We need a combiner box for solar installers: six strings of panels come in, one pair of cables goes out to the charge controller or inverter. At the moment they wire this up from loose parts on site, and it leaks or gets wired wrong. Each string has to be protected on its own (the panels allow a 15 A string fuse at most), the sum guarded against surges, and the output switched off under load by hand. Reckon on 500 V DC on a cold morning and 9 A from every string at once, all day. It hangs on an outside wall from -20 to 40 °C, so IP65. The strings stay live whenever the sun is up, so nobody may be able to touch live metal with a finger when the door is open.

The strings arrive on the usual IEC 62852 panel plugs. The two output cables are single-core, about 9 mm over the jacket, and the site earth is an M6 stud. It goes up with 6 mm wall screws. One person holds it in place while fixing it, so keep it under 4.5 kg. The space is 500 mm high, 370 mm wide and 175 mm off the wall, including whatever it hangs by and its connectors, but not the cables. The door opens without tools, swings at least 150 degrees and takes a padlock with a 4 mm shackle. Changing a blown fuse shouldn't need tools either.

Plan for 20,000 a year at a middle price; installers compare, but they won't buy the flimsiest one. We're a plastics moulder with a small press shop, and we buy in electrical devices. There's no money for special sealing machinery. Wiring is hand work, so people must be able to do most of it on an open bench, not inside a deep box.

**Design reasoning**

**What six live strings ask for**

Six strings at 9 A make 54 A. A 63 A breaker derates to about 51 A in a hot box, so the output gets a two-pole 80 A DC breaker rated 550 V. The box as a whole is rated 63 A, or 10.5 A a string. If one string shorts, the other five feed it backward with 5 × 9 = 45 A, three times the rating of a 15 A link. Each string therefore gets a 10 x 38 gPV link in a holder whose carrier tilts out by hand.

The breaker can't make the box dead. Everything ahead of it stays live in daylight, so the parts that join the strings must be finger-safe with the door open.

**One row of devices, and fuses in one pole**

Six fuse holders and a two-pole surge protector take eight modules of 17.8 mm. The breaker's two poles are 27 mm wide each, as is common at 80 A. With two 9 mm end stops that is 214 mm, on a 218 mm rail.

Fusing both poles would need six more holders, a row of 321 mm. This layout needs 94 mm beyond its row for wiring, walls, hinges and latches, so the box would be 415 mm wide against 370 allowed. A second row adds at least a holder's 80 mm to a height of 440 mm, which breaks the 500 mm limit. I fuse the plus side only. The price is that a double earth fault on a minus lead isn't cleared. That can start a fire, so a warning on the door limits the box to unearthed arrays whose inverter or charge controller warns of a first earth fault, and tells the owner to have it mended at once. It is to be pad-printed on the outer face in sun-fast ink, so it can't peel off, but isn't in the model yet. The fire risk stays open: the buyer has still to say whether all sites are such arrays. If not, the minus leads need fuses too, and the box more space.

Twelve panel connectors in one line at 29 mm pitch would span 338 mm, and with walls, hinges and latches the box would again be too wide. They go in two rows of six in the bottom wall, 25 mm apart in depth: plus in front, minus behind. The earth gland and two M20 output glands sit to their right.

**Moulded box, steel panel**

A sheet steel box of this size has about 0.39 m² of wall. At only 1 mm thick it weighs 3.0 kg, and the panel, devices, bars and wire add about 2.1 kg, which is over 4.5 kg. Flame-retardant PC-ABS with 2.8 mm walls is lighter, insulates and suits our trade.

Base and door are each injection moulded, open along their depth, with 1.5 degrees of draft on the main walls. Slides form the hinge bores. The fifteen entries are drilled afterward in a jig, since they lie across the mould's opening direction.

The rail could screw straight to the base, but then all the wiring happens at the bottom of a tub. Instead it sits on a 1 mm galvanised steel panel, 244 x 252 mm, which is fitted out and largely wired on the bench, then held by four screws. All screw bosses are blind, so no screw pierces the box. Four spare bosses support the panel where a screwdriver pushes on terminals.

**Joining the strings without exposing metal**

A flat copper strip with bolted lugs is the obvious joint, but its cover must come off to reach the bolts, and it is live in the sun. I use two brass bars, 12.7 x 15.875 x 88 mm, cross-drilled for ferrules, with clamp screws from the front. Each has seven small ways and one for the 25 mm² lead to the breaker.

The weakest section that carries the full current runs through a small way and its screw hole, and keeps about 116 mm². At 63 A that is 0.54 A/mm². The bars are sawn from stock, drilled, tapped and tinned.

Each bar stands on a 16 mm spacer under a closed hood, both glass-filled nylon. The screws are turned through 7 mm holes. A test finger's 4 mm tip radius enters such a hole by 4 − √(4² − 3.5²) = 2.1 mm; the clamped screw heads lie 9.2 mm down. A screw backed right out stops against the hood's roof, with its domed head up to 1 mm into the hole. Under a 2 mm roof it could just be touched, so the roof is 4 mm thick round the driver holes and the screw stops at least 3 mm down. An empty 7.5 mm wire window admits 2.6 mm, and the bar is about 6 mm behind. The large window is filled by its lead from the factory.

The surge protector sits beside the breaker, below the bars. Its three leads total 78 + 118 + 55 = 251 mm, short enough to add little voltage in a surge.

**Keeping rain out without a sealing machine**

A seal foamed into the door needs machinery we can't buy. A 5.5 mm EPDM sponge cord pushes dry into a 5 mm groove in the door and is butt-glued at the bottom. A 3 mm tongue on the base presses into it by 1.8 mm, a third of its thickness. The meeting rims limit the squeeze, so hard latching can't crush the cord. Lips above and below shed water off the joint.

**Latches and hinges**

Corner screws would seal well but need a tool. Moulded clips would hold a bend for years in the heat and relax. Two over-centre latches do the work: a stamped stainless lever on a moulded seat, and a 2 mm spring wire loop that hooks behind a ridge on the door. When shut, the line of pull passes 2.5 mm inside the lever's pivot, so the pull itself holds the lever closed.

I estimate 100 to 125 N of pull per latch when shut and up to 215 N over dead centre. At the loop's front corner that peak gives 215/2 × 7.6 / 0.785 ≈ 1,040 MPa, and the tight 3.5 mm bend raises this about 1.27 times on its inside, to 1,320 MPa. The wire may take a set there, so its limit must be checked before release, and the bend widened or the pull lowered if need be. That caps the preload, and the lever's snap is light, about 10 N at the fingertip.

The hinges stand outside the left wall on 4 mm stainless pins. The door can swing to about 200 degrees before it meets a flat wall, and ribs from the knuckles to the door's side wall carry it there. The pins go in from opposite ends of the box.

**Hanging it up**

Four zinc-plated steel plates pivot on the back. They ship turned in and swing out, the upper two upward and the lower two sideways, so that a driver clears the connectors. Each screw head sinks into a dimple and doesn't hold the box off the wall.

**Order of assembly**

Rivet levers to seats and snap them into the drilled base; add the wall plates. On the bench, fit rail, devices and hooded bars to the panel, then the links and the minus loom. Screw the panel in. Fit glands and connectors, click in the string leads and connect the earth. Fit cord and printed door, press in the pins and spring the loops into the levers. Test polarity, insulation and breaker.

**Check against the brief**

- *Strings, 500 V, 9 A each:* voltage met at 550 V. Current not shown yet: in a hot box a 63 A breaker would be left with about 8.5 A a string, too little on the hottest days, but the 80 A one derated alike carries 80 × 8.5 / 63 = 10.8 A. The 15 A links, side by side, lose rating there too, and sun adds heat; both must be worked out from the makers' curves. The breaker's wider poles make the box 214 + 94 = 308 mm over hinges and latches.
- *String protection, 15 A:* open, as only the plus side is fused and the buyer hasn't agreed to that. Sites that require fuses in both poles, or earth one pole, need another box.
- *Surge guard and switching under load:* provided by rated devices; the wired box is to be tested.
- *IP65:* to be tested.
- *-20 to 40 °C:* to be tested. 25 W over 0.39 m² at about 3 W/m²K gives a rise near 21 K, without sun. The PC-ABS must also be a UV-stabilised grade with weathering data; none is chosen yet.
- *Finger safety:* met at the bars by the sizes above, even with a screw backed right out: it stops at least 3 mm down, beyond the finger's 2.1 mm. The bought devices' terminals, and the holders with a carrier tilted out, are to be tested as wired.
- *Interfaces:* met but for the earth's reach, with panel connectors, 9 mm gland inserts, an M6 earth ring and 7 mm wide slots for the wall screws. The ring's hole hangs only about 40 mm below the bottom wall, so the lead must be lengthened to suit the site's stud. The output cables must suit the 80 A breaker, so the door's print must ask for 16 mm² solar cable, which is about 9 mm over the jacket.
- *Size:* met. 440 mm high and 346 mm wide with the plates out, 155 mm deep.
- *Mass:* met. 3.5 kg nominal; I estimate 4.0 kg with all its wire, to be weighed.
- *Door:* met, about 200 degrees and no tools.
- *Padlock:* met, with 4.5 mm holes. The base's lug has only about 1.7 mm outside its hole, so it deters rather than secures.
- *Fuse change by hand:* met. The carrier tilts 35 degrees; the breaker must be off first.
- *Bench wiring:* met for all but the plus string leads, the connector ends of the minus leads and the earth lead.
- *Middle price at 20,000 a year:* not costed.

design.py (build123d, millimetres) builds the pieces and their assembly, and ends with product, the parts list, where each made piece names the folder of its shop programs. Its other words: bodies: what moves as one, the first standing still; joins: how the copies of a body hold; joints: a tree, each at 0 in the pose drawn; after: joints that move first; holds_by: the pair that keeps a setting, or hand, or load; flexible: thin and springy; stops: copies that meet at the end of a range; order: each copy with the way it comes from, and how far; show: about six seconds of the product at work; stands: false if it is held, hung or bolted down; mounted: what a wall, door or bench holds; slack: loose by nature, but captive; bends: pressed aside as the other moves; yearly: how many are made in a year; spec: the ratings, loads, sizes and flows of such a product; tools: tool points with their payload; harnesses: wires and cables with their ends, holds and runs, cut to length. Part 1 of 2:

FILE: design.py
"""Six-string PV combiner box, 550 V DC, 63 A, IP65.

The box is drawn lying on its back: X to the right, Y up the wall, Z out of the wall, with the door's seam at Z = 0.
"""
from math import cos, radians, sin, tan

from build123d import *


WIDTH, HEIGHT, DEPTH = 288, 385, 155
MIDDLE = 222.7  # height of the box's middle above the earth ring's tip

# Base and door
WALL, SKIRT = 2.8, 2.5
DRAFT, RIB_DRAFT = 1.5, 0.6
RIM_H, RIM_R, RIM_STEP = 374, 13.5, 7.5
TUB_W, TUB_H, TUB_R = WIDTH - 2 * RIM_STEP, RIM_H - 2 * RIM_STEP, RIM_R - RIM_STEP
DOOR_D, DOOR_RIM, BASE_RIM, DOOR_EDGE = 32, 10, 7, 4
LIP_W, LIP_REACH = 268, 8
TAB_Y, TAB_L, TAB_OUT, TAB_T, TAB_RAMP = -29, 84, 8.5, 8, 7
LOCK_AT, LOCK_D = (147.5, -56), 4.5
GROOVE_W, GROOVE_D = RIM_STEP - SKIRT, DOOR_RIM - SKIRT
CORD_D, SQUEEZE, TONGUE_W = 5.5, 1.8, 3  # sponge cord, gripped by the narrower groove and squeezed by a third
BOSS_D, PILOT_D, PILOT_L = 9.6, 3.9, 16  # for 4.8 x 16 tapping screws

# Hinges
HINGE_X, HINGE_YS = -WIDTH / 2 - 5.5, (110, -110)
KNUCKLE_R, KNUCKLE_L, KNUCKLE_PLAY, KNUCKLE_WEB = 5, 16, 0.3, 3.8
GUSSETS, GUSSET_T, GUSSET_H, GUSSET_PITCH = 5, 2.2, 26, 7
PIN_D, PIN_BORE, PIN_L, PIN_HEAD_D, PIN_HEAD_H = 4, 3.99, 4 * KNUCKLE_L, 7, 1.6

# Latches; points are (X, Z)
LATCH_YS = (122.5, -122.5)
LATCH_TOP, PIVOT, PIVOT_D, PIVOT_BORE, RIVET_GRIP = 152, (146.5, -7.5), 2.5, 2.6, 25
SEAT_W, SEAT_FOOT_W, SEAT_END, SEAT_NOSE = 22, 27, -31, 3.5
GUIDE_W, GUIDE_SLOT, GUIDE_TOP = 32, 139, 142
RIDGE_T, RIDGE_H = 2.6, 3.3
BEAD_X, BEAD_T, BEAD_L, BEAD_H = 138.4, 1.4, 18, 1
LEVER_T, LEVER_BEND, LEVER_W, EAR_R = 1, 1, 24.6, 3.5
LEVER_CRANK, WEB_FROM, WEB_TO, FLANGE_R = 13.5, 6.5, 29.5, 6  # from the pivot
TAIL_FROM, TAIL_L, TAIL_R, TAIL_RISE = 31, 8.5, 6, 12
LEVER_AXIS = LATCH_TOP - PIVOT[0]  # both holes, under the lever's face
WIRE_D, LOOP_W, LOOP_R, LOOP_BOW, LOOP_END = 2, 31, 3.5, 149, 8
LEVER_HOLES = ((0, PIVOT_BORE), (LEVER_CRANK + 0.3, WIRE_D + 0.7))  # from the pivot, and diameter
CATCH = (WIDTH / 2 - RIDGE_T - WIRE_D / 2, DOOR_RIM + WIRE_D / 2)
EYE = (PIVOT[0], PIVOT[1] - LEVER_CRANK)  # lies 18 degrees past dead centre

# Wall plates, which are shipped turned in behind the box and swing out for mounting
PLATE_T, PLATE_W, PLATE_REACH, PLATE_SLOT, PLATE_HOLE = 1.52, 28, 46, (13, 7), 5.3
DIMPLE_D, DIMPLE_H, WAVE_T = 12, 4.5, 0.5
PLATE_AT = [(x, y) for y in (157, -157) for x in (-113, 113)]
BACK = DOOR_D - DEPTH + PLATE_T

# Entries in the bottom wall; points are (X, Z)
STRINGS, PV_PITCH, PV_THREAD, PV_TIP, PV_TAIL = 6, 29, 12, 38, 18
PLUS_AT = [(-95 + i * PV_PITCH, -33) for i in range(STRINGS)]
MINUS_AT = [(x, -58) for x, _ in PLUS_AT]
EARTH_AT = (108.5, -79)
OUTPUT_AT = [(72, -92), (87, -41)]  # each cap has 30 free round its axis for a spanner
HOLE_PLAY = 0.5
GLAND_THREAD = 12  # the long kind, for this wall
GLANDS = {12: dict(span=15, high=21, collar=5, cable=4.8, nut=(18, 5)), 20: dict(span=25, high=31, collar=6.5, cable=9, nut=(26, 6))}
RING_D, RING_HOLE, RING_NECK, SLEEVE_D, SLEEVE_L, RING_DROP = 9.5, 6.4, 7, 6.7, 11, 22.5

# Panel and rail
PANEL_T, PANEL_W, PANEL_H, PANEL_Y, PANEL_R, PANEL_HOLE = 1, 244, 252, 6, 5, 5.5
PANEL_BACK = BACK + WALL + PILOT_L
PANEL_FACE = PANEL_BACK + PANEL_T
PANEL_SCREWS = [(-103, -95), (-103, 122), (103, -95), (112, 70)]  # clear of the wires
PANEL_RESTS = [(-25, -40), (40, -40), (15, 92), (70, 117)]  # spare bosses, which take a screwdriver's thrust on the terminals
CLINCH_HOLE = 5.4  # for M4 self-clinching nuts
BRIDGE_L, BRIDGE_W, BRIDGE_H = 22, 4, 4
TIES = [(-30, -108, 90), (-103, -50, 0), (-103, 55, 0)]  # X, Y and the turn from upright
STUD_AT, STUD_D = (90, -110), 5
LUG_T, CONE_WASHER_T = 1, 0.8  # a smooth conical washer, pressed flat, keeps the two earth lugs under pressure
RAIL_W, RAIL_H, RAIL_T, RAIL_TROUGH, RAIL_BEND, RAIL_L = 35, 7.5, 1, 27, 0.8, 218  # EN 60715 top hat
RAIL_SLOT, RAIL_PITCH, RAIL_SLOTS = (15, 5.3), 25, 8
ROW_X, ROW_Y, ROW_Z = 16.2, -40, PANEL_FACE + RAIL_H
RAIL_SCREWS = [(ROW_X + side * (RAIL_SLOTS - 1) * RAIL_PITCH / 2, ROW_Y) for side in (-1, 1)]

# Rail devices to DIN 43880, measured from the rail's face
POLE, BREAKER_POLE, NOSE, SHOULDER, FOOT = 17.8, 27, 45, 42, 5.5
MOUTH_W, MOUTH_D, MOUTH_Z = 12.5, 7.5, 20  # a terminal's mouth takes the ferrule's collar; its cage lies behind
ROW_HALF = 4 * POLE + BREAKER_POLE  # without the end stops
POLES = [ROW_X - ROW_HALF + (i + 0.5) * POLE for i in range(8)] + [ROW_X + ROW_HALF - i * BREAKER_POLE for i in (1.5, 0.5)]  # six fuses, surge + and -, breaker + and -
SURGE_X, BREAKER_X = POLES[6] + POLE / 2, POLES[8] + BREAKER_POLE / 2
HOLDER_H, HOLDER_D, SURGE_H, SURGE_BAY, BREAKER_H, BREAKER_SHOULDER, BREAKER_D, STOP_W = 80, 58, 90, 25, 85, 44, 68, 9
LINK_D, LINK_L, CAP_L, LINK_Z = 10.3, 38, 10, 36  # IEC 60269-6, 10 x 38
CARRIER_W, CARRIER_PIVOT, CARRIER_TILT, CLIP_Y = 14, (-19.5, 33), 35, 14  # pivots are (Y, Z)
HANDLE_PIVOT, HANDLE_THROW = (-6, BREAKER_D - 3), 70

# Busbars
BAR_L, BAR_W, BAR_H, BAR_AXIS = 88, 12.7, 15.875, 6.5  # 1/2 x 5/8 inch bar
WAYS = [-37 + 10 * i for i in range(STRINGS + 1)]  # six strings, then the surge lead
MAIN_WAY, WAY_D, MAIN_D = 35.5, 4.5, 8.5  # for DIN 46228-4 ferrules: 4 and 6 mm2 x 12, 25 mm2 x 16
WAY_WINDOW, MAIN_WINDOW, DRIVER_HOLE = 7.5, 13, 7  # the ferrules' collars pass the windows and butt on the bar
CLAMP_D, CLAMP_L, MAIN_CLAMP_D, MAIN_CLAMP_L = 4, 12, 8, 10
WAY_FERRULE, MAIN_FERRULE, FERRULE_AXIS = 2.4, 6, BAR_AXIS - 1  # their height and middle, as the screws press them to the holes' floors
BARS = [(19, 88), (51.5, 117)]  # plus, minus; the minus bar's main way stands over the breaker
SPACER_H = 16  # creepage from bar to panel
SHROUD_WALL, SHROUD_W, SHROUD_H, SHROUD_FIX, SHROUD_FOOT, SHROUD_LAP, SHROUD_RIDGE = 2, 25, 45, 53, 3, 1.5, 2
SHROUD_SCREWS = [(x + side * SHROUD_FIX, y) for x, y in BARS for side in (-1, 1)]

UP = (Align.CENTER, Align.CENTER, Align.MIN)
DOWN = (Align.CENTER, Align.CENTER, Align.MAX)


def entry(x, z):
    """A place on the outside of the drafted bottom wall, its z pointing out."""
    lean = radians(DRAFT)
    return Plane((x, -TUB_H / 2 - z * tan(lean), z), x_dir=(1, 0, 0), z_dir=(0, -cos(lean), -sin(lean))).location


def tray(inset, depth, edge):
    """The drafted body of the tub or the door, from the seam to depth, with its far edge rounded."""
    with BuildPart() as body:
        with BuildSketch():
            Rectangle(TUB_W - 2 * inset, TUB_H - 2 * inset)
        extrude(amount=depth, taper=DRAFT)
        fillet(body.edges().group_by(Axis.Z)[1], TUB_R - inset)
        fillet(body.edges().group_by(Axis.Z)[-1 if depth > 0 else 0], edge)
    return body.part


def seal_band(width):
    """A band along the middle of the gasket's groove."""
    with BuildSketch() as band:
        for grow, mode in ((GROOVE_W + width, Mode.ADD), (GROOVE_W - width, Mode.SUBTRACT)):
            RectangleRounded(TUB_W + grow, TUB_H + grow, TUB_R + grow / 2, mode=mode)
    return band.sketch


def knuckle(length, side):
    """A hinge knuckle whose web lies before (1) or behind (-1) the seam."""
    with BuildPart() as part:
        with BuildSketch(Plane.XZ):
            Circle(KNUCKLE_R)
            with Locations((KNUCKLE_R * 0.7, side * KNUCKLE_WEB / 2)):
                Rectangle(KNUCKLE_R * 1.4, KNUCKLE_WEB)
        extrude(amount=length, both=True)
        with BuildSketch():
            Rectangle(4 * KNUCKLE_R, length)
        extrude(amount=KNUCKLE_R + 1, both=True, taper=1, mode=Mode.INTERSECT)
    return part.part


def gusset():
    """A rib from the door's knuckle over the rim to the side wall, which carries the door when it is pushed right back."""
    reach = -HINGE_X - TUB_W / 2 + WALL / 2
    with BuildPart() as rib:
        with BuildSketch(Plane.XZ):
            Polygon((-1, 3), (reach, 3), (reach, GUSSET_H), (-1, KNUCKLE_R - 0.3), align=None)
        extrude(amount=GUSSET_T, both=True)
        with BuildSketch():
            Rectangle(3 * reach, GUSSET_T + 0.2)
        extrude(amount=GUSSET_H + 1, taper=RIB_DRAFT, mode=Mode.INTERSECT)
    return rib.part


def tab_outline(middle, length, out):
    """A tab on the rim's right side, whose ramped ends blend into the rim."""
    x, half = WIDTH / 2, length / 2
    side = [(x - 2.2, half + 5), (x - 0.3, half + 5), (x - 0.3, half), (x + out, half - TAB_RAMP)]
    with BuildSketch() as tab:
        Polygon(*[(x, middle - y) for x, y in side], *[(x, middle + y) for x, y in reversed(side)], align=None)
        fillet([v for v in tab.vertices() if abs(v.Y - middle) < half + 1], 5)
    return tab.sketch


def make_base():
    with BuildPart() as base:
        with BuildSketch():  # rim
            RectangleRounded(WIDTH, RIM_H, RIM_R)
        extrude(amount=-BASE_RIM, taper=1)
        with BuildSketch():  # roots of the rain lips
            Rectangle(LIP_W, HEIGHT)
        extrude(amount=-BASE_RIM, taper=1)
        with BuildSketch(Plane.XY.offset(-BASE_RIM)):  # both are cored out from behind
            RectangleRounded(WIDTH - 2 * SKIRT, RIM_H - 2 * SKIRT, RIM_R - SKIRT)
        extrude(amount=BASE_RIM - WALL, taper=1, mode=Mode.SUBTRACT)
        with BuildSketch(Plane.XY.offset(-BASE_RIM)):
            Rectangle(LIP_W - 2 * SKIRT, HEIGHT - 2 * SKIRT)
            with Locations([(WIDTH / 2, y) for y in LATCH_YS]):
                Rectangle(2 * GROOVE_W, SEAT_FOOT_W + 1)
        extrude(amount=BASE_RIM - WALL, taper=1, mode=Mode.SUBTRACT)
        with BuildSketch():  # rain lips
            with GridLocations(0, HEIGHT - SKIRT, 1, 2):
                Rectangle(LIP_W, SKIRT)
        extrude(amount=LIP_REACH, taper=1)
        fillet(base.edges().filter_by(Axis.Y).group_by(Axis.Z)[-1], 3)
        add(tray(0, BACK, 3.5))

        with BuildSketch(Plane.XY.offset(-WALL)):  # guides that the latch seats slide into
            with Locations([(GUIDE_TOP, y) for y in LATCH_YS]):
                Rectangle(GUIDE_TOP - TUB_W / 2 + 2.5, GUIDE_W, align=(Align.MAX, Align.CENTER))
                Rectangle(20, SEAT_W + 0.6, mode=Mode.SUBTRACT)
            with Locations([(GUIDE_SLOT, y) for y in LATCH_YS]):
                Rectangle(10, SEAT_FOOT_W + 0.4, align=(Align.MAX, Align.CENTER), mode=Mode.SUBTRACT)
        extrude(amount=SEAT_END + WALL, taper=RIB_DRAFT)
        extrude(tab_outline(LOCK_AT[1], 28, TAB_OUT - 1), -WALL, taper=1)  # padlock lug
        with Locations(LOCK_AT):
            Hole(LOCK_D / 2)
        with Locations([(HINGE_X, y + side * 1.5 * KNUCKLE_L) for y in HINGE_YS for side in (-1, 1)]):
            add(knuckle(KNUCKLE_L, -1))
        with Locations([(HINGE_X, y) for y in HINGE_YS]):
            Cylinder(PIN_BORE / 2, PIN_L + 1, rotation=(90, 0, 0), mode=Mode.SUBTRACT)
        extrude(seal_band(TONGUE_W), GROOVE_D - CORD_D + SQUEEZE, taper=2)  # sealing tongue
        add(tray(WALL, BACK + WALL, 1), mode=Mode.SUBTRACT)

        floor = Plane.XY.offset(BACK + WALL)  # blind bosses, so that no screw pierces the box
        with BuildSketch(floor):
            with Locations(PANEL_SCREWS + PANEL_RESTS + PLATE_AT):
                Circle(BOSS_D / 2)
        extrude(amount=PILOT_L, taper=1)
        fillet(base.edges(Select.LAST).group_by(Axis.Z)[0], 0.8)
        with Locations([(x, y, PANEL_BACK) for x, y in PANEL_SCREWS + PANEL_RESTS]):
            Hole(PILOT_D / 2, PILOT_L)
        with Locations(floor), Locations(PLATE_AT):
            Cone(DIMPLE_D / 2 + DIMPLE_H + 1.4, DIMPLE_D / 2 + 1.4, DIMPLE_H, align=UP)
            Cone(BOSS_D / 2 + 0.05, BOSS_D / 2 - 0.25, DIMPLE_H + PILOT_L - 1, align=UP)
        with Locations([(x, y, BACK) for x, y in PLATE_AT]):
            Cone(DIMPLE_D / 2 + DIMPLE_H + 0.2, DIMPLE_D / 2 + 0.2, DIMPLE_H, align=UP, mode=Mode.SUBTRACT)
            Cylinder(PILOT_D / 2, DIMPLE_H + PILOT_L - 0.5, align=UP, mode=Mode.SUBTRACT)
    return base.part


def entries():
    """Place and diameter of each hole in the bottom wall: M12 for connectors, EN 62444 M12 and M20 for glands."""
    return [(entry(*p), d + HOLE_PLAY) for d, points in ((PV_THREAD, PLUS_AT + MINUS_AT + [EARTH_AT]), (20, OUTPUT_AT)) for p in points]


def make_drilled_base():
    with BuildPart() as base:
        add(make_base())
        for place, d in entries():
            with Locations(place):
                Cylinder(d / 2, 4 * WALL, mode=Mode.SUBTRACT)
    return base.part


def seat_notches():
    """Room in the door's rim for the latch seats' barbs."""
    with BuildPart() as notches:
        with BuildSketch():
            with Locations([(WIDTH / 2 + 1, y) for y in LATCH_YS]):
                Rectangle(4, SEAT_W + 1.2)
        extrude(amount=SEAT_NOSE + 0.8, taper=3)
    return notches.part


def make_door():
    with BuildPart() as door:
        with BuildSketch():  # rim
            RectangleRounded(WIDTH, RIM_H, RIM_R)
        extrude(amount=DOOR_RIM, taper=1)
        fillet(door.edges().group_by(Axis.Z)[-1], SKIRT - 0.3)
        add(tray(0, DOOR_D, DOOR_EDGE))
        fillet(door.faces().filter_by(Plane.XY).sort_by(Axis.Z)[-2].inner_wires()[0].edges(), 1)
        with BuildPart() as tab:  # grip tab
            extrude(tab_outline(TAB_Y, TAB_L, TAB_OUT), TAB_T, taper=1)
            fillet([e for e in tab.edges().group_by(Axis.Z)[-1] if e.center().X > WIDTH / 2 - 1], 1.5)
        with BuildSketch():  # finger hollow behind it
            with Locations((WIDTH / 2 - 0.3, TAB_Y)):
                Trapezoid(TAB_L - 2 * SKIRT, TAB_OUT - SKIRT + 0.3, 50, rotation=-90, align=(Align.CENTER, Align.MIN))
            with Locations(LOCK_AT):
                Circle(LOCK_D / 2 + 1.8, mode=Mode.SUBTRACT)
        extrude(amount=TAB_T - WALL, taper=1, mode=Mode.SUBTRACT)
        with Locations(LOCK_AT):
            Cone(LOCK_D / 2, LOCK_D / 2 + 0.15, TAB_T, align=UP, mode=Mode.SUBTRACT)
        fillet(door.edges(Select.LAST).filter_by(GeomType.CIRCLE).sort_by(Axis.Z)[-1], 0.4)
        with BuildPart() as ridges:  # the loops hook behind these
            with BuildSketch(Plane.XY.offset(GROOVE_D)):
                with Locations([(WIDTH / 2 - RIDGE_T / 2 - 0.1, y) for y in LATCH_YS]):
                    Rectangle(RIDGE_T - 0.1, SEAT_W)
            extrude(amount=SKIRT + RIDGE_H, taper=1)
            fillet(ridges.edges().group_by(Axis.Z)[-1].filter_by(Axis.Y), 0.8)
        with BuildPart() as beads:  # and lie between ridge and bead
            with BuildSketch(Plane.XY.offset(DOOR_RIM)):
                with Locations([(BEAD_X, y) for y in LATCH_YS]):
                    Rectangle(BEAD_T, BEAD_L)
            extrude(amount=BEAD_H, taper=1)
            fillet(beads.edges().group_by(Axis.Z)[-1].filter_by(Axis.Y), 0.5)
        add(seat_notches(), mode=Mode.SUBTRACT)
        with Locations([(HINGE_X, y) for y in HINGE_YS]):
            add(knuckle(2 * (KNUCKLE_L - KNUCKLE_PLAY), 1))
            with GridLocations(0, GUSSET_PITCH, 1, GUSSETS):
                add(gusset())
            Cylinder((PIN_D + KNUCKLE_PLAY) / 2, PIN_L, rotation=(90, 0, 0), mode=Mode.SUBTRACT)
        extrude(seal_band(GROOVE_W), GROOVE_D, taper=RIB_DRAFT, mode=Mode.SUBTRACT)
        add(tray(WALL, DOOR_D - WALL, DOOR_EDGE - WALL), mode=Mode.SUBTRACT)
    return door.part


def make_gasket():
    """Cord from the reel, pushed dry into the door's groove; its ends are butted and glued at the bottom."""
    with BuildPart() as gasket:
        with BuildSketch(mode=Mode.PRIVATE) as groove:
            RectangleRounded(TUB_W + GROOVE_W, TUB_H + GROOVE_W, TUB_R + GROOVE_W / 2)
        with BuildSketch(Plane.YZ):
            with Locations((-(TUB_H + GROOVE_W) / 2, 0)):
                Circle(CORD_D / 2)
        sweep(path=groove.wire())
    return gasket.part


def make_hinge_pin():
    # The knurl under the head, which holds it in the outer knuckle, is drawn plain
    with BuildPart() as pin:
        Cylinder(PIN_D / 2, PIN_L, align=DOWN)
        chamfer(pin.edges().sort_by(Axis.Z)[0], 0.5)
        Cylinder(PIN_HEAD_D / 2, PIN_HEAD_H, align=UP)
        fillet(pin.edges().sort_by(Axis.Z)[-1], 0.5)
    return pin.part


def make_latch_seat():
    rim, top, stop = WIDTH / 2, LATCH_TOP, SEAT_END + 2
    foot = [(TUB_W / 2 - 0.05, -WALL), (GUIDE_SLOT - 0.05, -WALL), (GUIDE_SLOT + 0.2, SEAT_END), (TUB_W / 2 - 0.75, SEAT_END)]
    with BuildPart() as seat:
        with BuildSketch(Plane.XZ):  # wedge foot
            Polygon(*foot, align=None)
        extrude(amount=SEAT_FOOT_W / 2, both=True, taper=RIB_DRAFT)
        with BuildSketch(Plane.XZ):
            with BuildLine():
                Polyline((top, -5.5), (top, -13), (top - 2, -13), (top - 2, -10.5), (rim, -10.5), (rim - 2.5, -5.8), (GUIDE_SLOT - 1, -5.8),  # cap and pivot block
                         (GUIDE_SLOT - 1, -WALL), (rim - 0.2, -WALL), (rim + 0.6, -4.5), (top - 2.4, -4.5))  # post that bears on the rim
                RadiusArc((top - 2.4, -4.5), (rim + 2, -1.8), -4)
                Polyline((rim + 2, -1.8), (rim + 0.1, -1.8), (rim + 0.1, 0.25), (rim - 0.5, 0.25), (rim - 0.5, 0.8),  # barb over the rim
                         (rim + 0.4, SEAT_NOSE), (rim + 2, SEAT_NOSE), (rim + 2, 0))
                RadiusArc((rim + 2, 0), (top, -5.5), 6)
            make_face()
            with Locations((top - LEVER_T - 0.02, stop)):  # the shut lever rests on this wall
                Rectangle(top - LEVER_T - GUIDE_SLOT + 1, 2, align=(Align.MAX, Align.MIN))
        extrude(amount=SEAT_W / 2, both=True, taper=RIB_DRAFT)
        with Locations((PIVOT[0], 0, PIVOT[1])):  # a straight bore, which carries the rivet close to the lever's ears
            Cylinder(PIVOT_BORE / 2, SEAT_W, rotation=(90, 0, 0), mode=Mode.SUBTRACT)
    return seat.part


def make_latch_lever():
    """Its face lies on z = 0, the pivot is over y = 0, and the tail points along y."""
    fold = LEVER_T + LEVER_BEND
    tail_w = LEVER_W - 2 * fold
    with BuildPart() as lever:
        with BuildSketch(Plane.XZ.offset(-WEB_FROM)):  # web and its two bends
            RectangleRounded(LEVER_W, 4 * fold, fold, align=(Align.CENTER, Align.MIN))
            with Locations((0, LEVER_T)):
                RectangleRounded(LEVER_W - 2 * LEVER_T, 4 * fold, LEVER_BEND, align=(Align.CENTER, Align.MIN), mode=Mode.SUBTRACT)
            with Locations((0, fold)):
                Rectangle(LEVER_W, 4 * fold, align=(Align.CENTER, Align.MIN), mode=Mode.SUBTRACT)
        extrude(amount=WEB_FROM - WEB_TO)
        with BuildSketch(Plane.YZ.offset(LEVER_W / 2 - LEVER_T), Plane.YZ.offset(-LEVER_W / 2)) as flange:
            with Locations((0, LEVER_AXIS)):
                Rectangle(WEB_TO, 2 * EAR_R, align=(Align.MIN, Align.CENTER))
                fillet(flange.vertices().group_by(Axis.X)[-1].sort_by(Axis.Y)[-1], FLANGE_R)
                Circle(EAR_R)
                for along, d in LEVER_HOLES:
                    with Locations((along, 0)):
                        Circle(d / 2, mode=Mode.SUBTRACT)
        extrude(amount=LEVER_T)
        with Locations((0, WEB_TO)):
            Box(tail_w, TAIL_FROM - WEB_TO, LEVER_T, align=(Align.CENTER, Align.MIN, Align.MIN))
        revolve(lever.faces().sort_by(Axis.Y)[-1], Axis((0, TAIL_FROM, -LEVER_BEND), (-1, 0, 0)), TAIL_RISE)
        with BuildSketch(Pos(0, TAIL_FROM, -LEVER_BEND) * Rot(-TAIL_RISE, 0, 0) * Pos(0, 0, LEVER_BEND)) as tail:  # raised for a fingertip
            Rectangle(tail_w, TAIL_L, align=(Align.CENTER, Align.MIN))
            fillet(tail.vertices().group_by(Axis.Y)[-1], TAIL_R)
        extrude(amount=LEVER_T)
    return lever.part


def loop_corners():
    """The loop's path from one hooked end to the other. The bow in its legs is the latch's spring."""
    y = LOOP_W / 2
    half = [(EYE[0], y - LOOP_END, EYE[1]), (EYE[0], y, EYE[1]), (LOOP_BOW, y, CATCH[1]), (CATCH[0], y, CATCH[1])]
    return half + [(x, -y, z) for x, y, z in reversed(half)]


def make_latch_loop():
    with BuildPart() as loop:
        with BuildLine() as path:
            FilletPolyline(loop_corners(), radius=LOOP_R)
        with BuildSketch(Plane(loop_corners()[0], z_dir=(0, 1, 0))):
            Circle(WIRE_D / 2)
        sweep(path=path.wire())
    return loop.part


def make_wall_plate():
    with BuildPart() as plate:
        with BuildSketch():
            with Locations((0, PLATE_REACH / 2)):
                RectangleRounded(PLATE_W, PLATE_REACH + PLATE_W, PLATE_W / 4)
            with Locations((0, PLATE_REACH)):  # for a 6 mm wall screw
                SlotOverall(*PLATE_SLOT, rotation=90, mode=Mode.SUBTRACT)
        extrude(amount=PLATE_T)
        for z, mode in ((PLATE_T, Mode.ADD), (0, Mode.SUBTRACT)):  # the dimple sinks the screw's head
            with Locations((0, 0, z)):
                Cone(DIMPLE_D / 2 + DIMPLE_H, DIMPLE_D / 2, DIMPLE_H, align=UP, mode=mode)
        Hole(PLATE_HOLE / 2)
    return plate.part


def make_panel():
    bridges = [Pos(x, y) * Rot(0, 0, turn) for x, y, turn in TIES]
    with BuildPart() as panel:
        with BuildSketch():
            with Locations((0, PANEL_Y)):
                RectangleRounded(PANEL_W, PANEL_H, PANEL_R)
            with Locations(bridges):
                Rectangle(BRIDGE_W, BRIDGE_L, mode=Mode.SUBTRACT)
        extrude(amount=PANEL_T)
        ramp = [(-BRIDGE_L / 2, 0), (BRIDGE_H - BRIDGE_L / 2, BRIDGE_H), (BRIDGE_L / 2 - BRIDGE_H, BRIDGE_H), (BRIDGE_L / 2, 0)]
        with BuildSketch(*[place * Plane.YZ.location for place in bridges]):  # bridges for cable ties
            Polygon(*ramp, *[(y, z + PANEL_T) for y, z in reversed(ramp)], align=None)
        extrude(amount=BRIDGE_W / 2, both=True)
        with Locations(RAIL_SCREWS + SHROUD_SCREWS):
            Hole(CLINCH_HOLE / 2)
        with Locations(PANEL_SCREWS):
            Hole(PANEL_HOLE / 2)
        with Locations(STUD_AT):
            Hole(STUD_D / 2)
    return panel.part


def make_rail():
    web, lip = RAIL_TROUGH / 2, RAIL_W / 2
    with BuildPart() as rail:
        with BuildSketch(Plane.YZ) as hat:
            Polygon((0, 0), (web, 0), (web, RAIL_H - RAIL_T), (lip, RAIL_H - RAIL_T), (lip, RAIL_H), (web - RAIL_T, RAIL_H), (web - RAIL_T, RAIL_T), (0, RAIL_T), align=None)
            fillet([v for v in hat.vertices() if 0 < v.X < lip and 0 < v.Y < RAIL_H], RAIL_BEND)
            fillet([hat.vertices().sort_by_distance(corner)[0] for corner in ((web, 0), (web - RAIL_T, RAIL_H))], RAIL_BEND + RAIL_T)
            mirror(about=Plane.YZ)
        extrude(amount=RAIL_L / 2, both=True)
        with BuildSketch():
            with GridLocations(RAIL_PITCH, 0, RAIL_SLOTS, 1):
                SlotOverall(*RAIL_SLOT)
        extrude(amount=RAIL_T, mode=Mode.SUBTRACT)
    return rail.part


def bar_ways():
    """X of each way, and the diameters of its wire hole and clamp screw."""
    return [(x, WAY_D, CLAMP_D) for x in WAYS] + [(MAIN_WAY, MAIN_D, MAIN_CLAMP_D)]


def make_busbar():
    with BuildPart() as bar:
        Box(BAR_L, BAR_W, BAR_H, align=UP)
        for x, d, screw in bar_ways():
            with Locations((x, 0, BAR_AXIS)):
                Cylinder(d / 2, BAR_W, rotation=(90, 0, 0), mode=Mode.SUBTRACT)
                Cylinder(screw / 2, BAR_H, align=UP, mode=Mode.SUBTRACT)
    return bar.part


def make_bar_spacer():
    """Carries the bar clear of the panel."""
    with BuildPart() as spacer:
        for inset, mode in ((0, Mode.ADD), (SHROUD_WALL, Mode.SUBTRACT)):
            with BuildSketch():
                RectangleRounded(BAR_L + 0.4 - 2 * inset, BAR_W + 0.4 - 2 * inset, 3 - inset)
            extrude(amount=SPACER_H - inset, taper=RIB_DRAFT, mode=mode)
        fillet(spacer.edges(Select.LAST).group_by(Axis.Z)[-1], 0.6)
    return spacer.part


def shroud_room(grow):
    """The room for screws and ferrules, and the lower channel whose ends hold the bar."""
    rooms = (BAR_L - 2 * SHROUD_LAP, SHROUD_W - 2 * SHROUD_WALL, SHROUD_H - SHROUD_WALL), (BAR_L + 0.4, BAR_W + 0.4, SPACER_H + BAR_H)
    with BuildPart() as room:
        for length, width, height in rooms:
            spread = 2 * (grow + height * tan(radians(RIB_DRAFT)))
            with BuildSketch():
                RectangleRounded(length + spread, width + spread, 0.9 + grow)
            extrude(amount=height + grow, taper=RIB_DRAFT)
        fillet(room.edges().group_by(Axis.Z)[-1], 0.4 + 0.8 * grow)
    return room.part


def shroud_windows():
    """X and diameter of the wires' windows, and the Y at which each ends: the large one is in the lower wall only."""
    return [(x, WAY_WINDOW, SHROUD_W / 2 + 1) for x in WAYS] + [(MAIN_WAY, MAIN_WINDOW, 0)]


def make_bar_shroud():
    """A closed hood, IPXXB: the bar lies 6 behind the windows and the screws 9 under the driver holes, which a test finger enters by less than 3."""
    with BuildPart() as shroud:
        add(shroud_room(SHROUD_WALL))
        with BuildSketch():  # feet
            SlotCenterToCenter(2 * SHROUD_FIX, 11.5)
        extrude(amount=SHROUD_FOOT, taper=1)
        with BuildSketch(Plane.XY.offset(SHROUD_H)):  # thickens the roof round the driver holes, so that a screw backed right out can't be touched
            with Locations(((WAYS[0] + MAIN_WAY) / 2, 0)):
                SlotCenterToCenter(MAIN_WAY - WAYS[0], DRIVER_HOLE + 3)
        extrude(amount=SHROUD_RIDGE, taper=1)
        with GridLocations(2 * SHROUD_FIX, 0, 2, 1):
            Hole(2.25)
        add(shroud_room(0), mode=Mode.SUBTRACT)
        for x, d, y in shroud_windows():
            with Locations((x, y, SPACER_H + FERRULE_AXIS)):
                Cylinder(d / 2, 2 * SHROUD_W, rotation=(90, 0, 0), align=UP, mode=Mode.SUBTRACT)
            with Locations((x, 0, SHROUD_H + SHROUD_RIDGE)):
                Hole(DRIVER_HOLE / 2, SHROUD_RIDGE + 2 * SHROUD_WALL)
    return shroud.part




def rail_case(width, height, shoulder, depth=0, mouths=()):
    """A modular case with an EN 60715 foot; mouths are (x, 1) on top and (x, -1) below, each with its screw."""
    with BuildPart() as case:
        with Locations((0, 0, -FOOT)):
            Box(width, height, shoulder + FOOT, align=UP)
            Box(width, RAIL_W - 3, FOOT, align=UP, mode=Mode.SUBTRACT)
        Box(width, RAIL_W + 0.2, RAIL_T + 0.2, align=DOWN, mode=Mode.SUBTRACT)
        if mouths:  # tab of the sprung catch, which a screwdriver draws down; drawn as one with the case
            with BuildSketch(Plane.XY.offset(-FOOT)):
                with Locations((0, -height / 2 - 2)):
                    RectangleRounded(10, 7, 1)
                    Rectangle(6, 2, mode=Mode.SUBTRACT)
            extrude(amount=3)
        if depth:
            Box(width, NOSE, depth, align=UP)
        for x, side in mouths:
            with Locations((x, side * height / 2, MOUTH_Z)):
                Box(MOUTH_W, 2 * MOUTH_D, MOUTH_W, mode=Mode.SUBTRACT)
            with Locations((x, side * (height / 2 - MOUTH_D - 4), shoulder)):
                Hole(3.5, 5)
                Box(5, 1, 13, mode=Mode.SUBTRACT)
                Box(1, 5, 13, mode=Mode.SUBTRACT)
    return case.part


def make_fuse_holder():
    y, z = CARRIER_PIVOT
    lean = radians(CARRIER_TILT)
    ramp = lambda at: (y - 2 / cos(lean) - (at - z) * tan(lean), at)  # the tilted carrier lies on this
    with BuildPart() as holder:
        add(rail_case(POLE, HOLDER_H, SHOULDER, HOLDER_D, [(0, 1), (0, -1)]))
        with BuildSketch(Plane.YZ):
            Polygon((y - 3, 28), (LINK_L / 2 + 1.5, 28), (LINK_L / 2 + 1.5, SHOULDER + 1), (NOSE, SHOULDER + 1), (NOSE, HOLDER_D), ramp(HOLDER_D), ramp(z), align=None)
        extrude(amount=CARRIER_W / 2 + 0.2, both=True, mode=Mode.SUBTRACT)
        with Locations((0, 0, 28)), GridLocations(LINK_D + 0.75, 2 * CLIP_Y, 2, 2):  # jaws of the two contact clips
            Box(0.8, 6, 11, align=UP)
    return holder.part


def make_fuse_carrier():
    y, z = CARRIER_PIVOT
    with BuildPart() as carrier:
        with BuildSketch(Plane.YZ):
            Polygon((y - 2, z), (y - 2, HOLDER_D), (NOSE / 2 - 4, HOLDER_D), (NOSE / 2 - 2, HOLDER_D + 5), (NOSE / 2, HOLDER_D + 5), (NOSE / 2, SHOULDER + 1), (4, SHOULDER + 1),
                    (4, 29), (-8, 29), (-8, SHOULDER + 1), (-LINK_L / 2, SHOULDER + 1), (-LINK_L / 2, z), align=None)
        extrude(amount=CARRIER_W / 2, both=True)
        with Locations((0, 0, LINK_Z)):
            Cylinder(LINK_D / 2 + 0.15, LINK_L, rotation=(90, 0, 0), mode=Mode.SUBTRACT)
    return carrier.part


def make_fuse_link():
    with BuildPart() as link:
        Cylinder(LINK_D / 2, LINK_L)
        Cylinder(LINK_D / 2, LINK_L - 2 * CAP_L, mode=Mode.SUBTRACT)
        Cylinder(LINK_D / 2 - 0.3, LINK_L)
    return link.part


def make_surge_base():
    with BuildPart() as base:
        add(rail_case(2 * POLE, SURGE_H, SHOULDER, mouths=[(-POLE / 2, 1), (POLE / 2, 1), (POLE / 2, -1)]))
        with Locations((0, 0, SURGE_BAY)):
            Box(2 * POLE, NOSE, SHOULDER, align=UP, mode=Mode.SUBTRACT)
    return base.part


def make_surge_cartridge():
    with BuildPart() as cartridge:
        Box(POLE - 0.3, NOSE, 40, align=UP)
        fillet(cartridge.edges().group_by(Axis.Z)[-1], 1)
        with Locations((0, 8, 40)):  # window of the wear flag
            Box(10, 6, 2, mode=Mode.SUBTRACT)
    return cartridge.part


def make_breaker():
    with BuildPart() as breaker:
        add(rail_case(2 * BREAKER_POLE, BREAKER_H, BREAKER_SHOULDER, BREAKER_D, [(x * BREAKER_POLE / 2, side) for x in (-1, 1) for side in (-1, 1)]))
        with GridLocations(BREAKER_POLE, 0, 2, 1):
            with Locations((0, *HANDLE_PIVOT)):
                Cylinder(7.1, 9.4, rotation=(0, 90, 0), mode=Mode.SUBTRACT)
            with Locations((0, 12, BREAKER_D)):  # windows of the position flags
                Box(7, 3.5, 2, mode=Mode.SUBTRACT)
    return breaker.part


def make_breaker_handle():
    with BuildPart() as handle:
        with GridLocations(BREAKER_POLE, 0, 2, 1):
            Cylinder(7, 9, rotation=(0, 90, 0))
            Box(9, 5, 15, align=UP)
        with Locations((0, 0, 15)):  # the bar that ties both poles
            Cylinder(3, 2 * BREAKER_POLE - 2, rotation=(0, 90, 0))
    return handle.part


def make_end_stop():
    with BuildPart() as stop:
        add(rail_case(STOP_W, NOSE, 24))
        with Locations((0, 0, 24)):
            Hole(3, 4)
            Box(5, 1, 11, mode=Mode.SUBTRACT)
    return stop.part


def hexagon(span, z, high):
    with BuildPart() as part:
        with BuildSketch(Plane.XY.offset(z)):
            RegularPolygon(span / 2, 6, major_radius=False)
        extrude(amount=high)
    return part.part


def pv_stem():
    """What both panel connectors share: a hexagon, and an M12 stem from which the crimped wire leaves."""
    with BuildPart() as stem:
        add(hexagon(16.3, 0.8, 5))  # squeezes its washer by a fifth
        with Locations((0, 0, -PV_TAIL)):
            Cylinder(PV_THREAD / 2, PV_TAIL + 15, align=UP)
    return stem.part


def make_pv_male():
    """IEC 62852 pattern: sleeve 12, mouth 9.7 x 5, bore 8.1 x 23."""
    with BuildPart() as body:
        add(pv_stem())
        with Locations((0, 0, PV_TIP)):
            Cylinder(6, 23, align=DOWN)
        with BuildSketch(Plane.XY.offset(PV_TIP)):  # collar that the mate's latch arms hook through
            RectangleRounded(18.8, 12.2, 2.5)
            with GridLocations(14.2, 0, 2, 1):
                Rectangle(2, 4.6, mode=Mode.SUBTRACT)
        extrude(amount=-6.5)
        with Locations((0, 0, PV_TIP)):
            CounterBoreHole(8.1 / 2, 9.7 / 2, 5, 23)
        with Locations((0, 0, PV_TIP - 14)):  # contact pin, out of a finger's reach
            Cylinder(2, 10, align=DOWN)
    return body.part


def make_pv_female():
    """IEC 62852 pattern: barrel 8 x 22.5, step 9.2 x 4.5 with an O-ring, two latch arms."""
    with BuildPart() as body:
        add(pv_stem())
        with Locations((0, 0, 15)):
            Box(17, 9, 5, align=DOWN)
            Cylinder(4, 22.5, align=UP)
            Cylinder(4.6, 4.5, align=UP)
        with Locations((0, 0, 17.2)):
            Torus(4.1, 0.75)
        with BuildSketch(Plane.XZ):
            Polygon((6.3, 15), (7.6, 15), (7.6, 21.7), (8.8, 21.7), (7.2, 26), (6.3, 26), align=None)
            mirror(about=Plane.YZ)
        extrude(amount=2, both=True)
        with Locations((0, 0, 37.5)):  # contact socket
            CounterBoreHole(2, 2.5, 3, 18)
    return body.part


def make_washer(d, outside, thick=1):
    with BuildPart() as washer:
        Cylinder(outside / 2, thick, align=UP)
        Hole(d / 2)
    return washer.part


def make_locknut(d, span, high):
    with BuildPart() as nut:
        add(hexagon(span, -WALL - high, high))
        Hole(d / 2)
    return nut.part


def make_gland_body(d, span, high, collar, cable, **_):
    with BuildPart() as body:
        add(hexagon(span, 1, collar - 1))
        with Locations((0, 0, 1 - GLAND_THREAD)):
            Cylinder(d / 2, GLAND_THREAD - 1 + 0.65 * high, align=UP)
        with Locations((0, 0, 0.65 * high)):
            CounterBoreHole(cable / 2 + 1, d / 2 - 1.5, 0.65 * high - collar)
    return body.part


def make_gland_insert(d, high, collar, cable, **_):
    with BuildPart() as insert:
        with Locations((0, 0, collar)):
            Cylinder(d / 2 - 1.5, high - collar - 2, align=UP)
        Hole(cable / 2)
    return insert.part


def make_gland_cap(d, span, high, collar, cable, **_):
    # Drawn tightened, with the insert and the washer as they are squeezed
    with BuildPart() as cap:
        with Locations((0, 0, collar + 1)):
            Cylinder(span / 2, high - collar - 1, align=UP)
        fillet(cap.edges().sort_by(Axis.Z)[-1], span / 4)
        add(hexagon(span + 0.1, collar + 1, 0.5 * high))
        Cylinder(0.55 * span, high, align=UP, mode=Mode.INTERSECT)  # blunt corners
        Cylinder(d / 2, 0.67 * high, align=UP, mode=Mode.SUBTRACT)
        Cylinder(d / 2 - 1.5, high - 2, align=UP, mode=Mode.SUBTRACT)
        Hole(cable / 2 + 0.7)
    return cap.part


def make_gland_plug(high, collar, cable, **_):
    """Seals an output gland until the installer's cable takes its place."""
    with BuildPart() as plug:
        with Locations((0, 0, high)):
            Cylinder(cable / 2, high - collar, align=DOWN)
            Cylinder(cable / 2 + 0.5, 2, align=DOWN)
    return plug.part


def make_earth_ring():
    """For an M6 stud. The wire comes in along z."""
    with BuildPart() as ring:
        with Locations((0, 0, SLEEVE_L - 5)):
            Cylinder(2.8, 6, align=UP)
        with BuildSketch(Plane.YZ):
            with Locations((0, SLEEVE_L + RING_NECK)):
                Circle(RING_D / 2)
                Rectangle(4, RING_NECK, align=(Align.CENTER, Align.MAX))
                Circle(RING_HOLE / 2, mode=Mode.SUBTRACT)
        extrude(amount=0.5, both=True)
    return ring.part


def make_earth_sleeve():
    with BuildPart() as sleeve:
        Cylinder(SLEEVE_D / 2, SLEEVE_L, align=UP)
        fillet(sleeve.edges().filter_by(GeomType.CIRCLE), 0.5)
        Hole(2.8)
    return sleeve.part


def make_screw(d, length, head_d, head_h, point=0):
    """Pan head with a cross recess; a tapping screw has a point."""
    with BuildPart() as screw:
        Cylinder(head_d / 2, head_h, align=UP)
        fillet(screw.edges().sort_by(Axis.Z)[-1], head_h / 2)
        with BuildSketch(Plane.XZ):
            Polygon((0, 0), (0, -length), (0.1 * d if point else 0.38 * d, -length), (d / 2, (point or 0.12 * d) - length), (d / 2, 0), align=None)
        revolve(axis=Axis.Z)
        with Locations((0, 0, head_h)), PolarLocations(0, 2, angular_range=180):
            Box(d, 0.2 * d, head_h, mode=Mode.SUBTRACT)
    return screw.part


def make_rivet():
    # Its hollow end, 1.5 longer as bought, is rolled over against the press's stop, which leaves the lever free; drawn set and solid
    with BuildPart() as rivet:
        with BuildSketch(Plane.XZ):
            with BuildLine():
                Polyline((0, 1.5), (0, -RIVET_GRIP / 2), (PIVOT_D / 2, -RIVET_GRIP / 2), (PIVOT_D / 2, 0), (2.2, 0))
                TangentArc((0, 1.5), (2.2, 0), tangent=(1, 0))
            make_face()
        revolve(axis=Axis.Z)
        mirror(about=Plane.XY.offset(-RIVET_GRIP / 2))
    return rivet.part


def make_stud():
    with BuildPart() as stud:
        Cylinder(STUD_D / 2, 12, align=UP)
        chamfer(stud.edges().sort_by(Axis.Z)[-1], 0.6)
    return stud.part


def make_clinch_nut():
    with BuildPart() as nut:
        Cylinder(7.9 / 2, 2, align=UP)
        Cylinder(CLINCH_HOLE / 2, 0.9, align=DOWN)
        Hole(2)
    return nut.part


def make_earth_nut():
    with BuildPart() as nut:
        add(hexagon(8, 0, 4.7))
        Hole(STUD_D / 2)
    return nut.part


def make_set_screw(d, length):
    with BuildPart() as screw:
        Cylinder(d / 2, length, align=DOWN)
        chamfer(screw.edges().sort_by(Axis.Z)[0], 0.6)
        add(hexagon(d / 2, -d / 2, d / 2), mode=Mode.SUBTRACT)
    return screw.part

HUNG = Pos(0, 0, MIDDLE) * Rot(90, 0, 0)
ON_RAIL = HUNG * Pos(0, ROW_Y, ROW_Z)
ON_PANEL = HUNG * Pos(0, 0, PANEL_FACE)
STANDING = Rot(-90, 0, 0)

if __name__ == "__main__":
    pin, seat, lever, loop, rivet, plate = make_hinge_pin(), make_latch_seat(), make_latch_lever(), make_latch_loop(), make_rivet(), make_wall_plate()
    holder, carrier, link = make_fuse_holder(), make_fuse_carrier(), make_fuse_link()
    cartridge, stop, bar, spacer, shroud = make_surge_cartridge(), make_end_stop(), make_busbar(), make_bar_spacer(), make_bar_shroud()
    male, female = make_pv_male(), make_pv_female()
    pv_washer, pv_nut = make_washer(PV_THREAD, 16), make_locknut(PV_THREAD, 17, 8)
    small, large = GLANDS[12], GLANDS[20]
    gland, insert, cap = make_gland_body(20, **large), make_gland_insert(20, **large), make_gland_cap(20, **large)
    gland_washer, gland_nut = make_washer(20, large["span"]), make_locknut(20, *large["nut"])
    boss_screw, main_screw = make_screw(4.8, 16, 9.1, 3.9, 3.8), make_set_screw(MAIN_CLAMP_D, MAIN_CLAMP_L)
    rail_screw, shroud_screw, clamp_screw = (make_screw(4, length, 8, 3.1) for length in (6, 8, CLAMP_L))
    wave_washer, clinch_nut, plug = make_washer(5.3, 10, WAVE_T), make_clinch_nut(), make_gland_plug(**large)
    latches = [HUNG * Pos(0, y) for y in LATCH_YS]
    fuses = [ON_RAIL * Pos(x, 0) for x in POLES[:STRINGS]]
    bars = [ON_PANEL * Pos(x, y, SPACER_H) for x, y in BARS]
    plus, minus, outputs = ([HUNG * entry(*p) for p in points] for points in (PLUS_AT, MINUS_AT, OUTPUT_AT))
    earth, on_lugs = HUNG * entry(*EARTH_AT), ON_PANEL * Pos(*STUD_AT, 2 * LUG_T)
    dimples = [HUNG * Pos(x, y, BACK - PLATE_T + DIMPLE_H) * Rot(180, 0, 0) for x, y in PLATE_AT]
    assembly = Compound(children=[
        HUNG * make_drilled_base(),  # Base-1
        HUNG * make_door(),  # Door-1
        HUNG * Pos(0, 0, GROOVE_D - CORD_D / 2) * make_gasket(),  # Gasket-1
        *[HUNG * Pos(HINGE_X, y + side * PIN_L / 2) * Rot(-90 * side, 0, 0) * pin for y, side in zip(HINGE_YS, (1, -1))],  # Hinge pin
        *[place * seat for place in latches],  # Latch seat
        *[place * Plane((LATCH_TOP, 0, PIVOT[1]), x_dir=(0, 1, 0), z_dir=(-1, 0, 0)).location * lever for place in latches],  # Latch lever
        *[place * loop for place in latches],  # Latch loop
        *[place * Pos(PIVOT[0], RIVET_GRIP / 2, PIVOT[1]) * STANDING * rivet for place in latches],  # Latch rivet
        *[HUNG * Pos(x, y, BACK - PLATE_T) * Rot(0, 0, 180 * (y > 0)) * plate for x, y in PLATE_AT],  # Wall plate
        *[place * wave_washer for place in dimples],  # Plate washer
        *[place * Pos(0, 0, WAVE_T) * boss_screw for place in dimples],  # Plate screw
        HUNG * Pos(0, 0, PANEL_BACK) * make_panel(),  # Panel-1
        *[ON_PANEL * Pos(p) * boss_screw for p in PANEL_SCREWS],  # Panel screw
        *[HUNG * Pos(*p, PANEL_BACK) * Rot(180, 0, 0) * clinch_nut for p in RAIL_SCREWS + SHROUD_SCREWS],  # Panel nut
        HUNG * Pos(*STUD_AT, PANEL_BACK) * make_stud(),  # Earth stud-1
        on_lugs * make_washer(5.3, 10, CONE_WASHER_T),  # Earth washer-1
        on_lugs * Pos(0, 0, CONE_WASHER_T) * make_earth_nut(),  # Earth nut-1
        ON_PANEL * Pos(ROW_X, ROW_Y) * make_rail(),  # Rail-1
        *[ON_PANEL * Pos(*p, RAIL_T) * rail_screw for p in RAIL_SCREWS],  # Rail screw
        *[place * holder for place in fuses],  # Fuse holder
        *[place * carrier for place in fuses],  # Fuse carrier
        *[place * Pos(0, 0, LINK_Z) * STANDING * link for place in fuses],  # Fuse link
        ON_RAIL * Pos(SURGE_X, 0) * make_surge_base(),  # Surge protector-1
        *[ON_RAIL * Pos(x, 0, SURGE_BAY) * cartridge for x in POLES[6:8]],  # Surge cartridge
        ON_RAIL * Pos(BREAKER_X, 0) * make_breaker(),  # Breaker-1
        ON_RAIL * Pos(BREAKER_X, *HANDLE_PIVOT) * Rot(-HANDLE_THROW / 2, 0, 0) * make_breaker_handle(),  # Breaker handle-1
        *[ON_RAIL * Pos(ROW_X + side * (ROW_HALF + STOP_W / 2), 0) * stop for side in (-1, 1)],  # End stop
        *[ON_PANEL * Pos(p) * spacer for p in BARS],  # Bar spacer
        *[ON_PANEL * Pos(p) * shroud for p in BARS],  # Bar shroud
        *[ON_PANEL * Pos(*p, SHROUD_FOOT) * shroud_screw for p in SHROUD_SCREWS],  # Shroud screw
        *[place * bar for place in bars],  # Busbar
        *[place * Pos(x, 0, BAR_AXIS - WAY_D / 2 + WAY_FERRULE + CLAMP_L) * clamp_screw for place in bars for x in WAYS],  # Clamp screw
        *[place * Pos(MAIN_WAY, 0, BAR_AXIS - MAIN_D / 2 + MAIN_FERRULE + MAIN_CLAMP_L) * main_screw for place in bars],  # Main clamp screw
        *[place * male for place in plus],  # Plus connector
        *[place * female for place in minus],  # Minus connector
        *[place * pv_washer for place in plus + minus],  # Connector washer
        *[place * pv_nut for place in plus + minus],  # Connector nut
        *[place * gland for place in outputs],  # Output gland
        *[place * insert for place in outputs],  # Output gland insert
        *[place * cap for place in outputs],  # Output gland cap
        *[place * plug for place in outputs],  # Output gland plug
        *[place * gland_washer for place in outputs],  # Output gland washer
        *[place * gland_nut for place in outputs],  # Output gland nut
        earth * make_gland_body(12, **small),  # Earth gland-1
        earth * make_gland_insert(12, **small),  # Earth gland insert-1
        earth * make_gland_cap(12, **small),  # Earth gland cap-1
        earth * make_washer(12, small["span"]),  # Earth gland washer-1
        earth * make_locknut(12, *small["nut"]),  # Earth gland nut-1
        earth * Pos(0, 0, RING_DROP) * make_earth_ring(),  # Earth ring-1
        earth * Pos(0, 0, RING_DROP) * make_earth_sleeve(),  # Earth sleeve-1
    ])


def at(x, y, z):
    return [x, -z, y + MIDDLE]


def copies(name, count):
    return [f"{name}-{i + 1}" for i in range(count)]


def thread(male, d, pitch, start, end):
    return {"threads": [{"male": male, "d": d, "pitch": pitch, "from": [0, 0, start], "to": [0, 0, end]}]}


def gland_pieces(name, d, *extras):
    unit = {"bought": f"cable gland M{d} x 1.5, long thread, nylon, IP68" + "".join(f", with{extra}" for extra in extras), "material": "PA6", "finish": GREY}
    rubber = {**unit, "material": "rubber EPDM", "finish": "black rubber"}
    return {name: {**unit, **thread(True, d, 1.5, 1, 1 - GLAND_THREAD)}, f"{name} cap": unit, f"{name} insert": rubber, f"{name} washer": rubber,
            f"{name} nut": {**unit, **thread(False, d, 1.5, -WALL, -WALL - GLANDS[d]["nut"][1])}, **{name + extra: unit for extra in extras}}


def gland_steps(name, n, *extras):
    return [{"put": [f"{name}{part}-{n}" for part in ("", " washer", " insert", " cap", *extras)], "from": OUTWARD, "travel": 20},
            {"put": [f"{name} nut-{n}"], "from": INWARD, "travel": 15}]


GREY, WHITE, STEEL = "#d2d3d6 plastic", "#ecece8 plastic", "stainless steel"
FRONT, REAR, ABOVE, BELOW, RIGHT, LEFT = [0, -1, 0], [0, 1, 0], [0, 0, 1], [0, 0, -1], [1, 0, 0], [-1, 0, 0]
OUTWARD = [0, sin(radians(DRAFT)), -cos(radians(DRAFT))]
INWARD = [-v for v in OUTWARD]
SIX, FOUR, BOTH = range(1, STRINGS + 1), (1, 2, 3, 4), (1, 2)
HOLDER = {"bought": "fuse holder 10x38 1000 V DC 32 A, for 35 mm rail", "material": "PA6-GF30 V0", "finish": WHITE}
SURGE = {"bought": "surge protector type 2 2-pole 600 V DC 40 kA", "material": "PA6-GF30 V0", "finish": WHITE}
BREAKER = {"bought": "circuit breaker 2-pole C80 550 V DC 80 A 6 kA", "material": "PA6-GF30 V0", "finish": WHITE}
MALE = {"bought": "PV panel connector male M12, 1000 V 30 A, IP67"}
FEMALE = {"bought": "PV panel connector female M12, 1000 V 30 A, IP67"}
PV_BODY = {"material": "PC V0", "finish": "black plastic", **thread(True, PV_THREAD, 1.5, 0.8, -PV_TAIL)}
TINNED = {"material": "copper", "finish": "tin"}
RING = {"bought": "crimp ring terminal M6 narrow, yellow, 4-6 mm2"}
PANEL_WIRE = PANEL_FACE + SPACER_H + FERRULE_AXIS
LOOM_Z = PANEL_FACE + BRIDGE_H + 8.5


def terminal(copy, x, height, side):
    """A device's screw terminal, on top (1) or below (-1)."""
    return {"on": copy, "by": "ferrule", "at": at(x, ROW_Y + side * (height / 2 - MOUTH_D), ROW_Z + MOUTH_Z), "out": [0, 0, side]}


def bar_way(n, x, side=-1):
    return {"on": f"Busbar-{n}", "by": "ferrule", "at": at(BARS[n - 1][0] + x, BARS[n - 1][1] + side * BAR_W / 2, PANEL_WIRE), "out": [0, 0, side]}


def in_entry(point, z):
    return list((HUNG * entry(*point) * Pos(0, 0, z)).position)


def contact(side, n, points):
    return {"on": f"{side} connector-{n}", "drawn": f"{side} connector-{n}", "by": "MC4", "keyed": "crimped for good into its own body", "at": in_entry(points[n - 1], -PV_TAIL), "out": INWARD, "after": "Connector nut-1"}


def earth_lug(rise, out):
    return {"on": "Earth stud-1", "by": "ring M5", "at": at(*STUD_AT, PANEL_FACE + rise), "out": out, "row": FRONT}


def jumper(name, net, start, end, wire, *way, amps=0, after="Shroud screw-4"):
    return {"name": name, "after": after, "ends": {"a": start, "b": end}, "runs": [["a", *way, "b"]], "wires": [[net, "a.1", "b.1", wire, amps]]}


def solar_cable(net, colour, start, end):
    return {"kind": f"1x4 {colour} solar cable", "d": 5.7, "from": start, "to": end, "cores": [[net, "1", "1", colour, 15]]}


# The two output cables are the installer's: they run from the breaker's lower terminals through the M20 glands, in place of the plugs.
# The unfused leads from the connectors are double-insulated solar cable; the links, which span free between terminals, are single wire.
# Any one string may carry its fuse's 15 A; all six together, no more than the box's rated 63 A.
harnesses = [
    {"name": "Minus loom", "after": "Shroud screw-4",
     "ends": {**{f"in{n}": contact("Minus", n, MINUS_AT) for n in SIX}, **{f"bar{n}": bar_way(2, WAYS[n - 1], 1) for n in SIX}},
     "holds": {**{f"tie{n}": {"tie": "Panel-1", "at": at(x, y, LOOM_Z), "along": LEFT if turn else ABOVE} for n, (x, y, turn) in enumerate(TIES, 1)},
               "fan": {"at": at(-25, 157, PANEL_WIRE), "along": RIGHT}},
     "runs": [*[[f"in{n}", length, "tie2" if n < 4 else "tie1"] for n, length in zip(SIX, (125, 130, 145, 86, 95, 120))],
              {"via": ["tie1", 110, "tie2", 106, "tie3", 140, "fan"], "cover": "ties"},
              *[["fan", length, f"bar{n}"] for n, length in zip(SIX, (58, 68, 79, 90, 101, 112))]],
     "cables": [solar_cable("DC-", "black", f"in{n}", f"bar{n}") for n in SIX]},
    *[{"name": f"String {n}", "after": "Connector nut-1", "ends": {"a": contact("Plus", n, PLUS_AT), "b": terminal(f"Fuse holder-{n}", x, HOLDER_H, -1)},
       "runs": [["a", length, "b"]], "cables": [solar_cable(f"PV{n}+", "red", "a", "b")]} for n, x, length in zip(SIX, POLES, (105, 103, 100, 103, 105, 110))],
    *[jumper(f"Fuse lead {n}", "DC+", terminal(f"Fuse holder-{n}", x, HOLDER_H, 1), bar_way(1, way), "4 mm2 red 600 V", length, amps=15)
      for n, x, way, length in zip(SIX, POLES, WAYS, (105, 100, 95, 90, 88, 85))],
    jumper("Surge plus", "DC+", bar_way(1, WAYS[-1]), terminal("Surge protector-1", POLES[6], SURGE_H, 1), "6 mm2 red 600 V", 78),
    jumper("Surge minus", "DC-", bar_way(2, WAYS[-1]), terminal("Surge protector-1", POLES[7], SURGE_H, 1), "6 mm2 black 600 V", 118, at(65, 45, PANEL_WIRE + 17)),
    jumper("Main plus", "DC+", bar_way(1, MAIN_WAY), terminal("Breaker-1", POLES[8], BREAKER_H, 1), "25 mm2 red 600 V", 81, amps=63, after="@bar 1"),
    jumper("Main minus", "DC-", bar_way(2, MAIN_WAY), terminal("Breaker-1", POLES[9], BREAKER_H, 1), "25 mm2 black 600 V", 108, amps=63, after="@bar 2"),
    jumper("Surge earth", "PE", terminal("Surge protector-1", POLES[7], SURGE_H, -1), earth_lug(0, LEFT), "6 mm2 green-yellow", 55),
    {"name": "Earth lead", "after": "Connector nut-1",
     "ends": {"stud": earth_lug(LUG_T, BELOW), "site": {"on": "Earth ring-1", "drawn": "Earth ring-1", "by": "ring M6", "at": in_entry(EARTH_AT, RING_DROP + SLEEVE_L - 5), "out": INWARD, "after": "Earth ring-1"}},
     "holds": {"gland": {"by": "Earth gland insert-1", "at": in_entry(EARTH_AT, 12), "along": OUTWARD}},
     "runs": [["stud", 78, "gland", 16.5, "site"]], "wires": [["PE", "stud.1", "site.1", "6 mm2 green-yellow"]]},
]

product = {
    "name": "Six-string PV combiner box",
    "yearly": 20000,
    "pieces": {
        "Base": {"folder": "base", "material": "PC-ABS V0", "finish": GREY},
        "Door": {"folder": "door", "material": "PC-ABS V0", "finish": GREY},
        "Hinge pin": {"folder": "hinge_pin", "material": "stainless steel 304", "finish": STEEL},
        "Latch seat": {"folder": "latch_seat", "material": "PC-ABS V0", "finish": GREY},
        "Latch lever": {"folder": "latch_lever", "material": "stainless steel 304", "finish": STEEL},
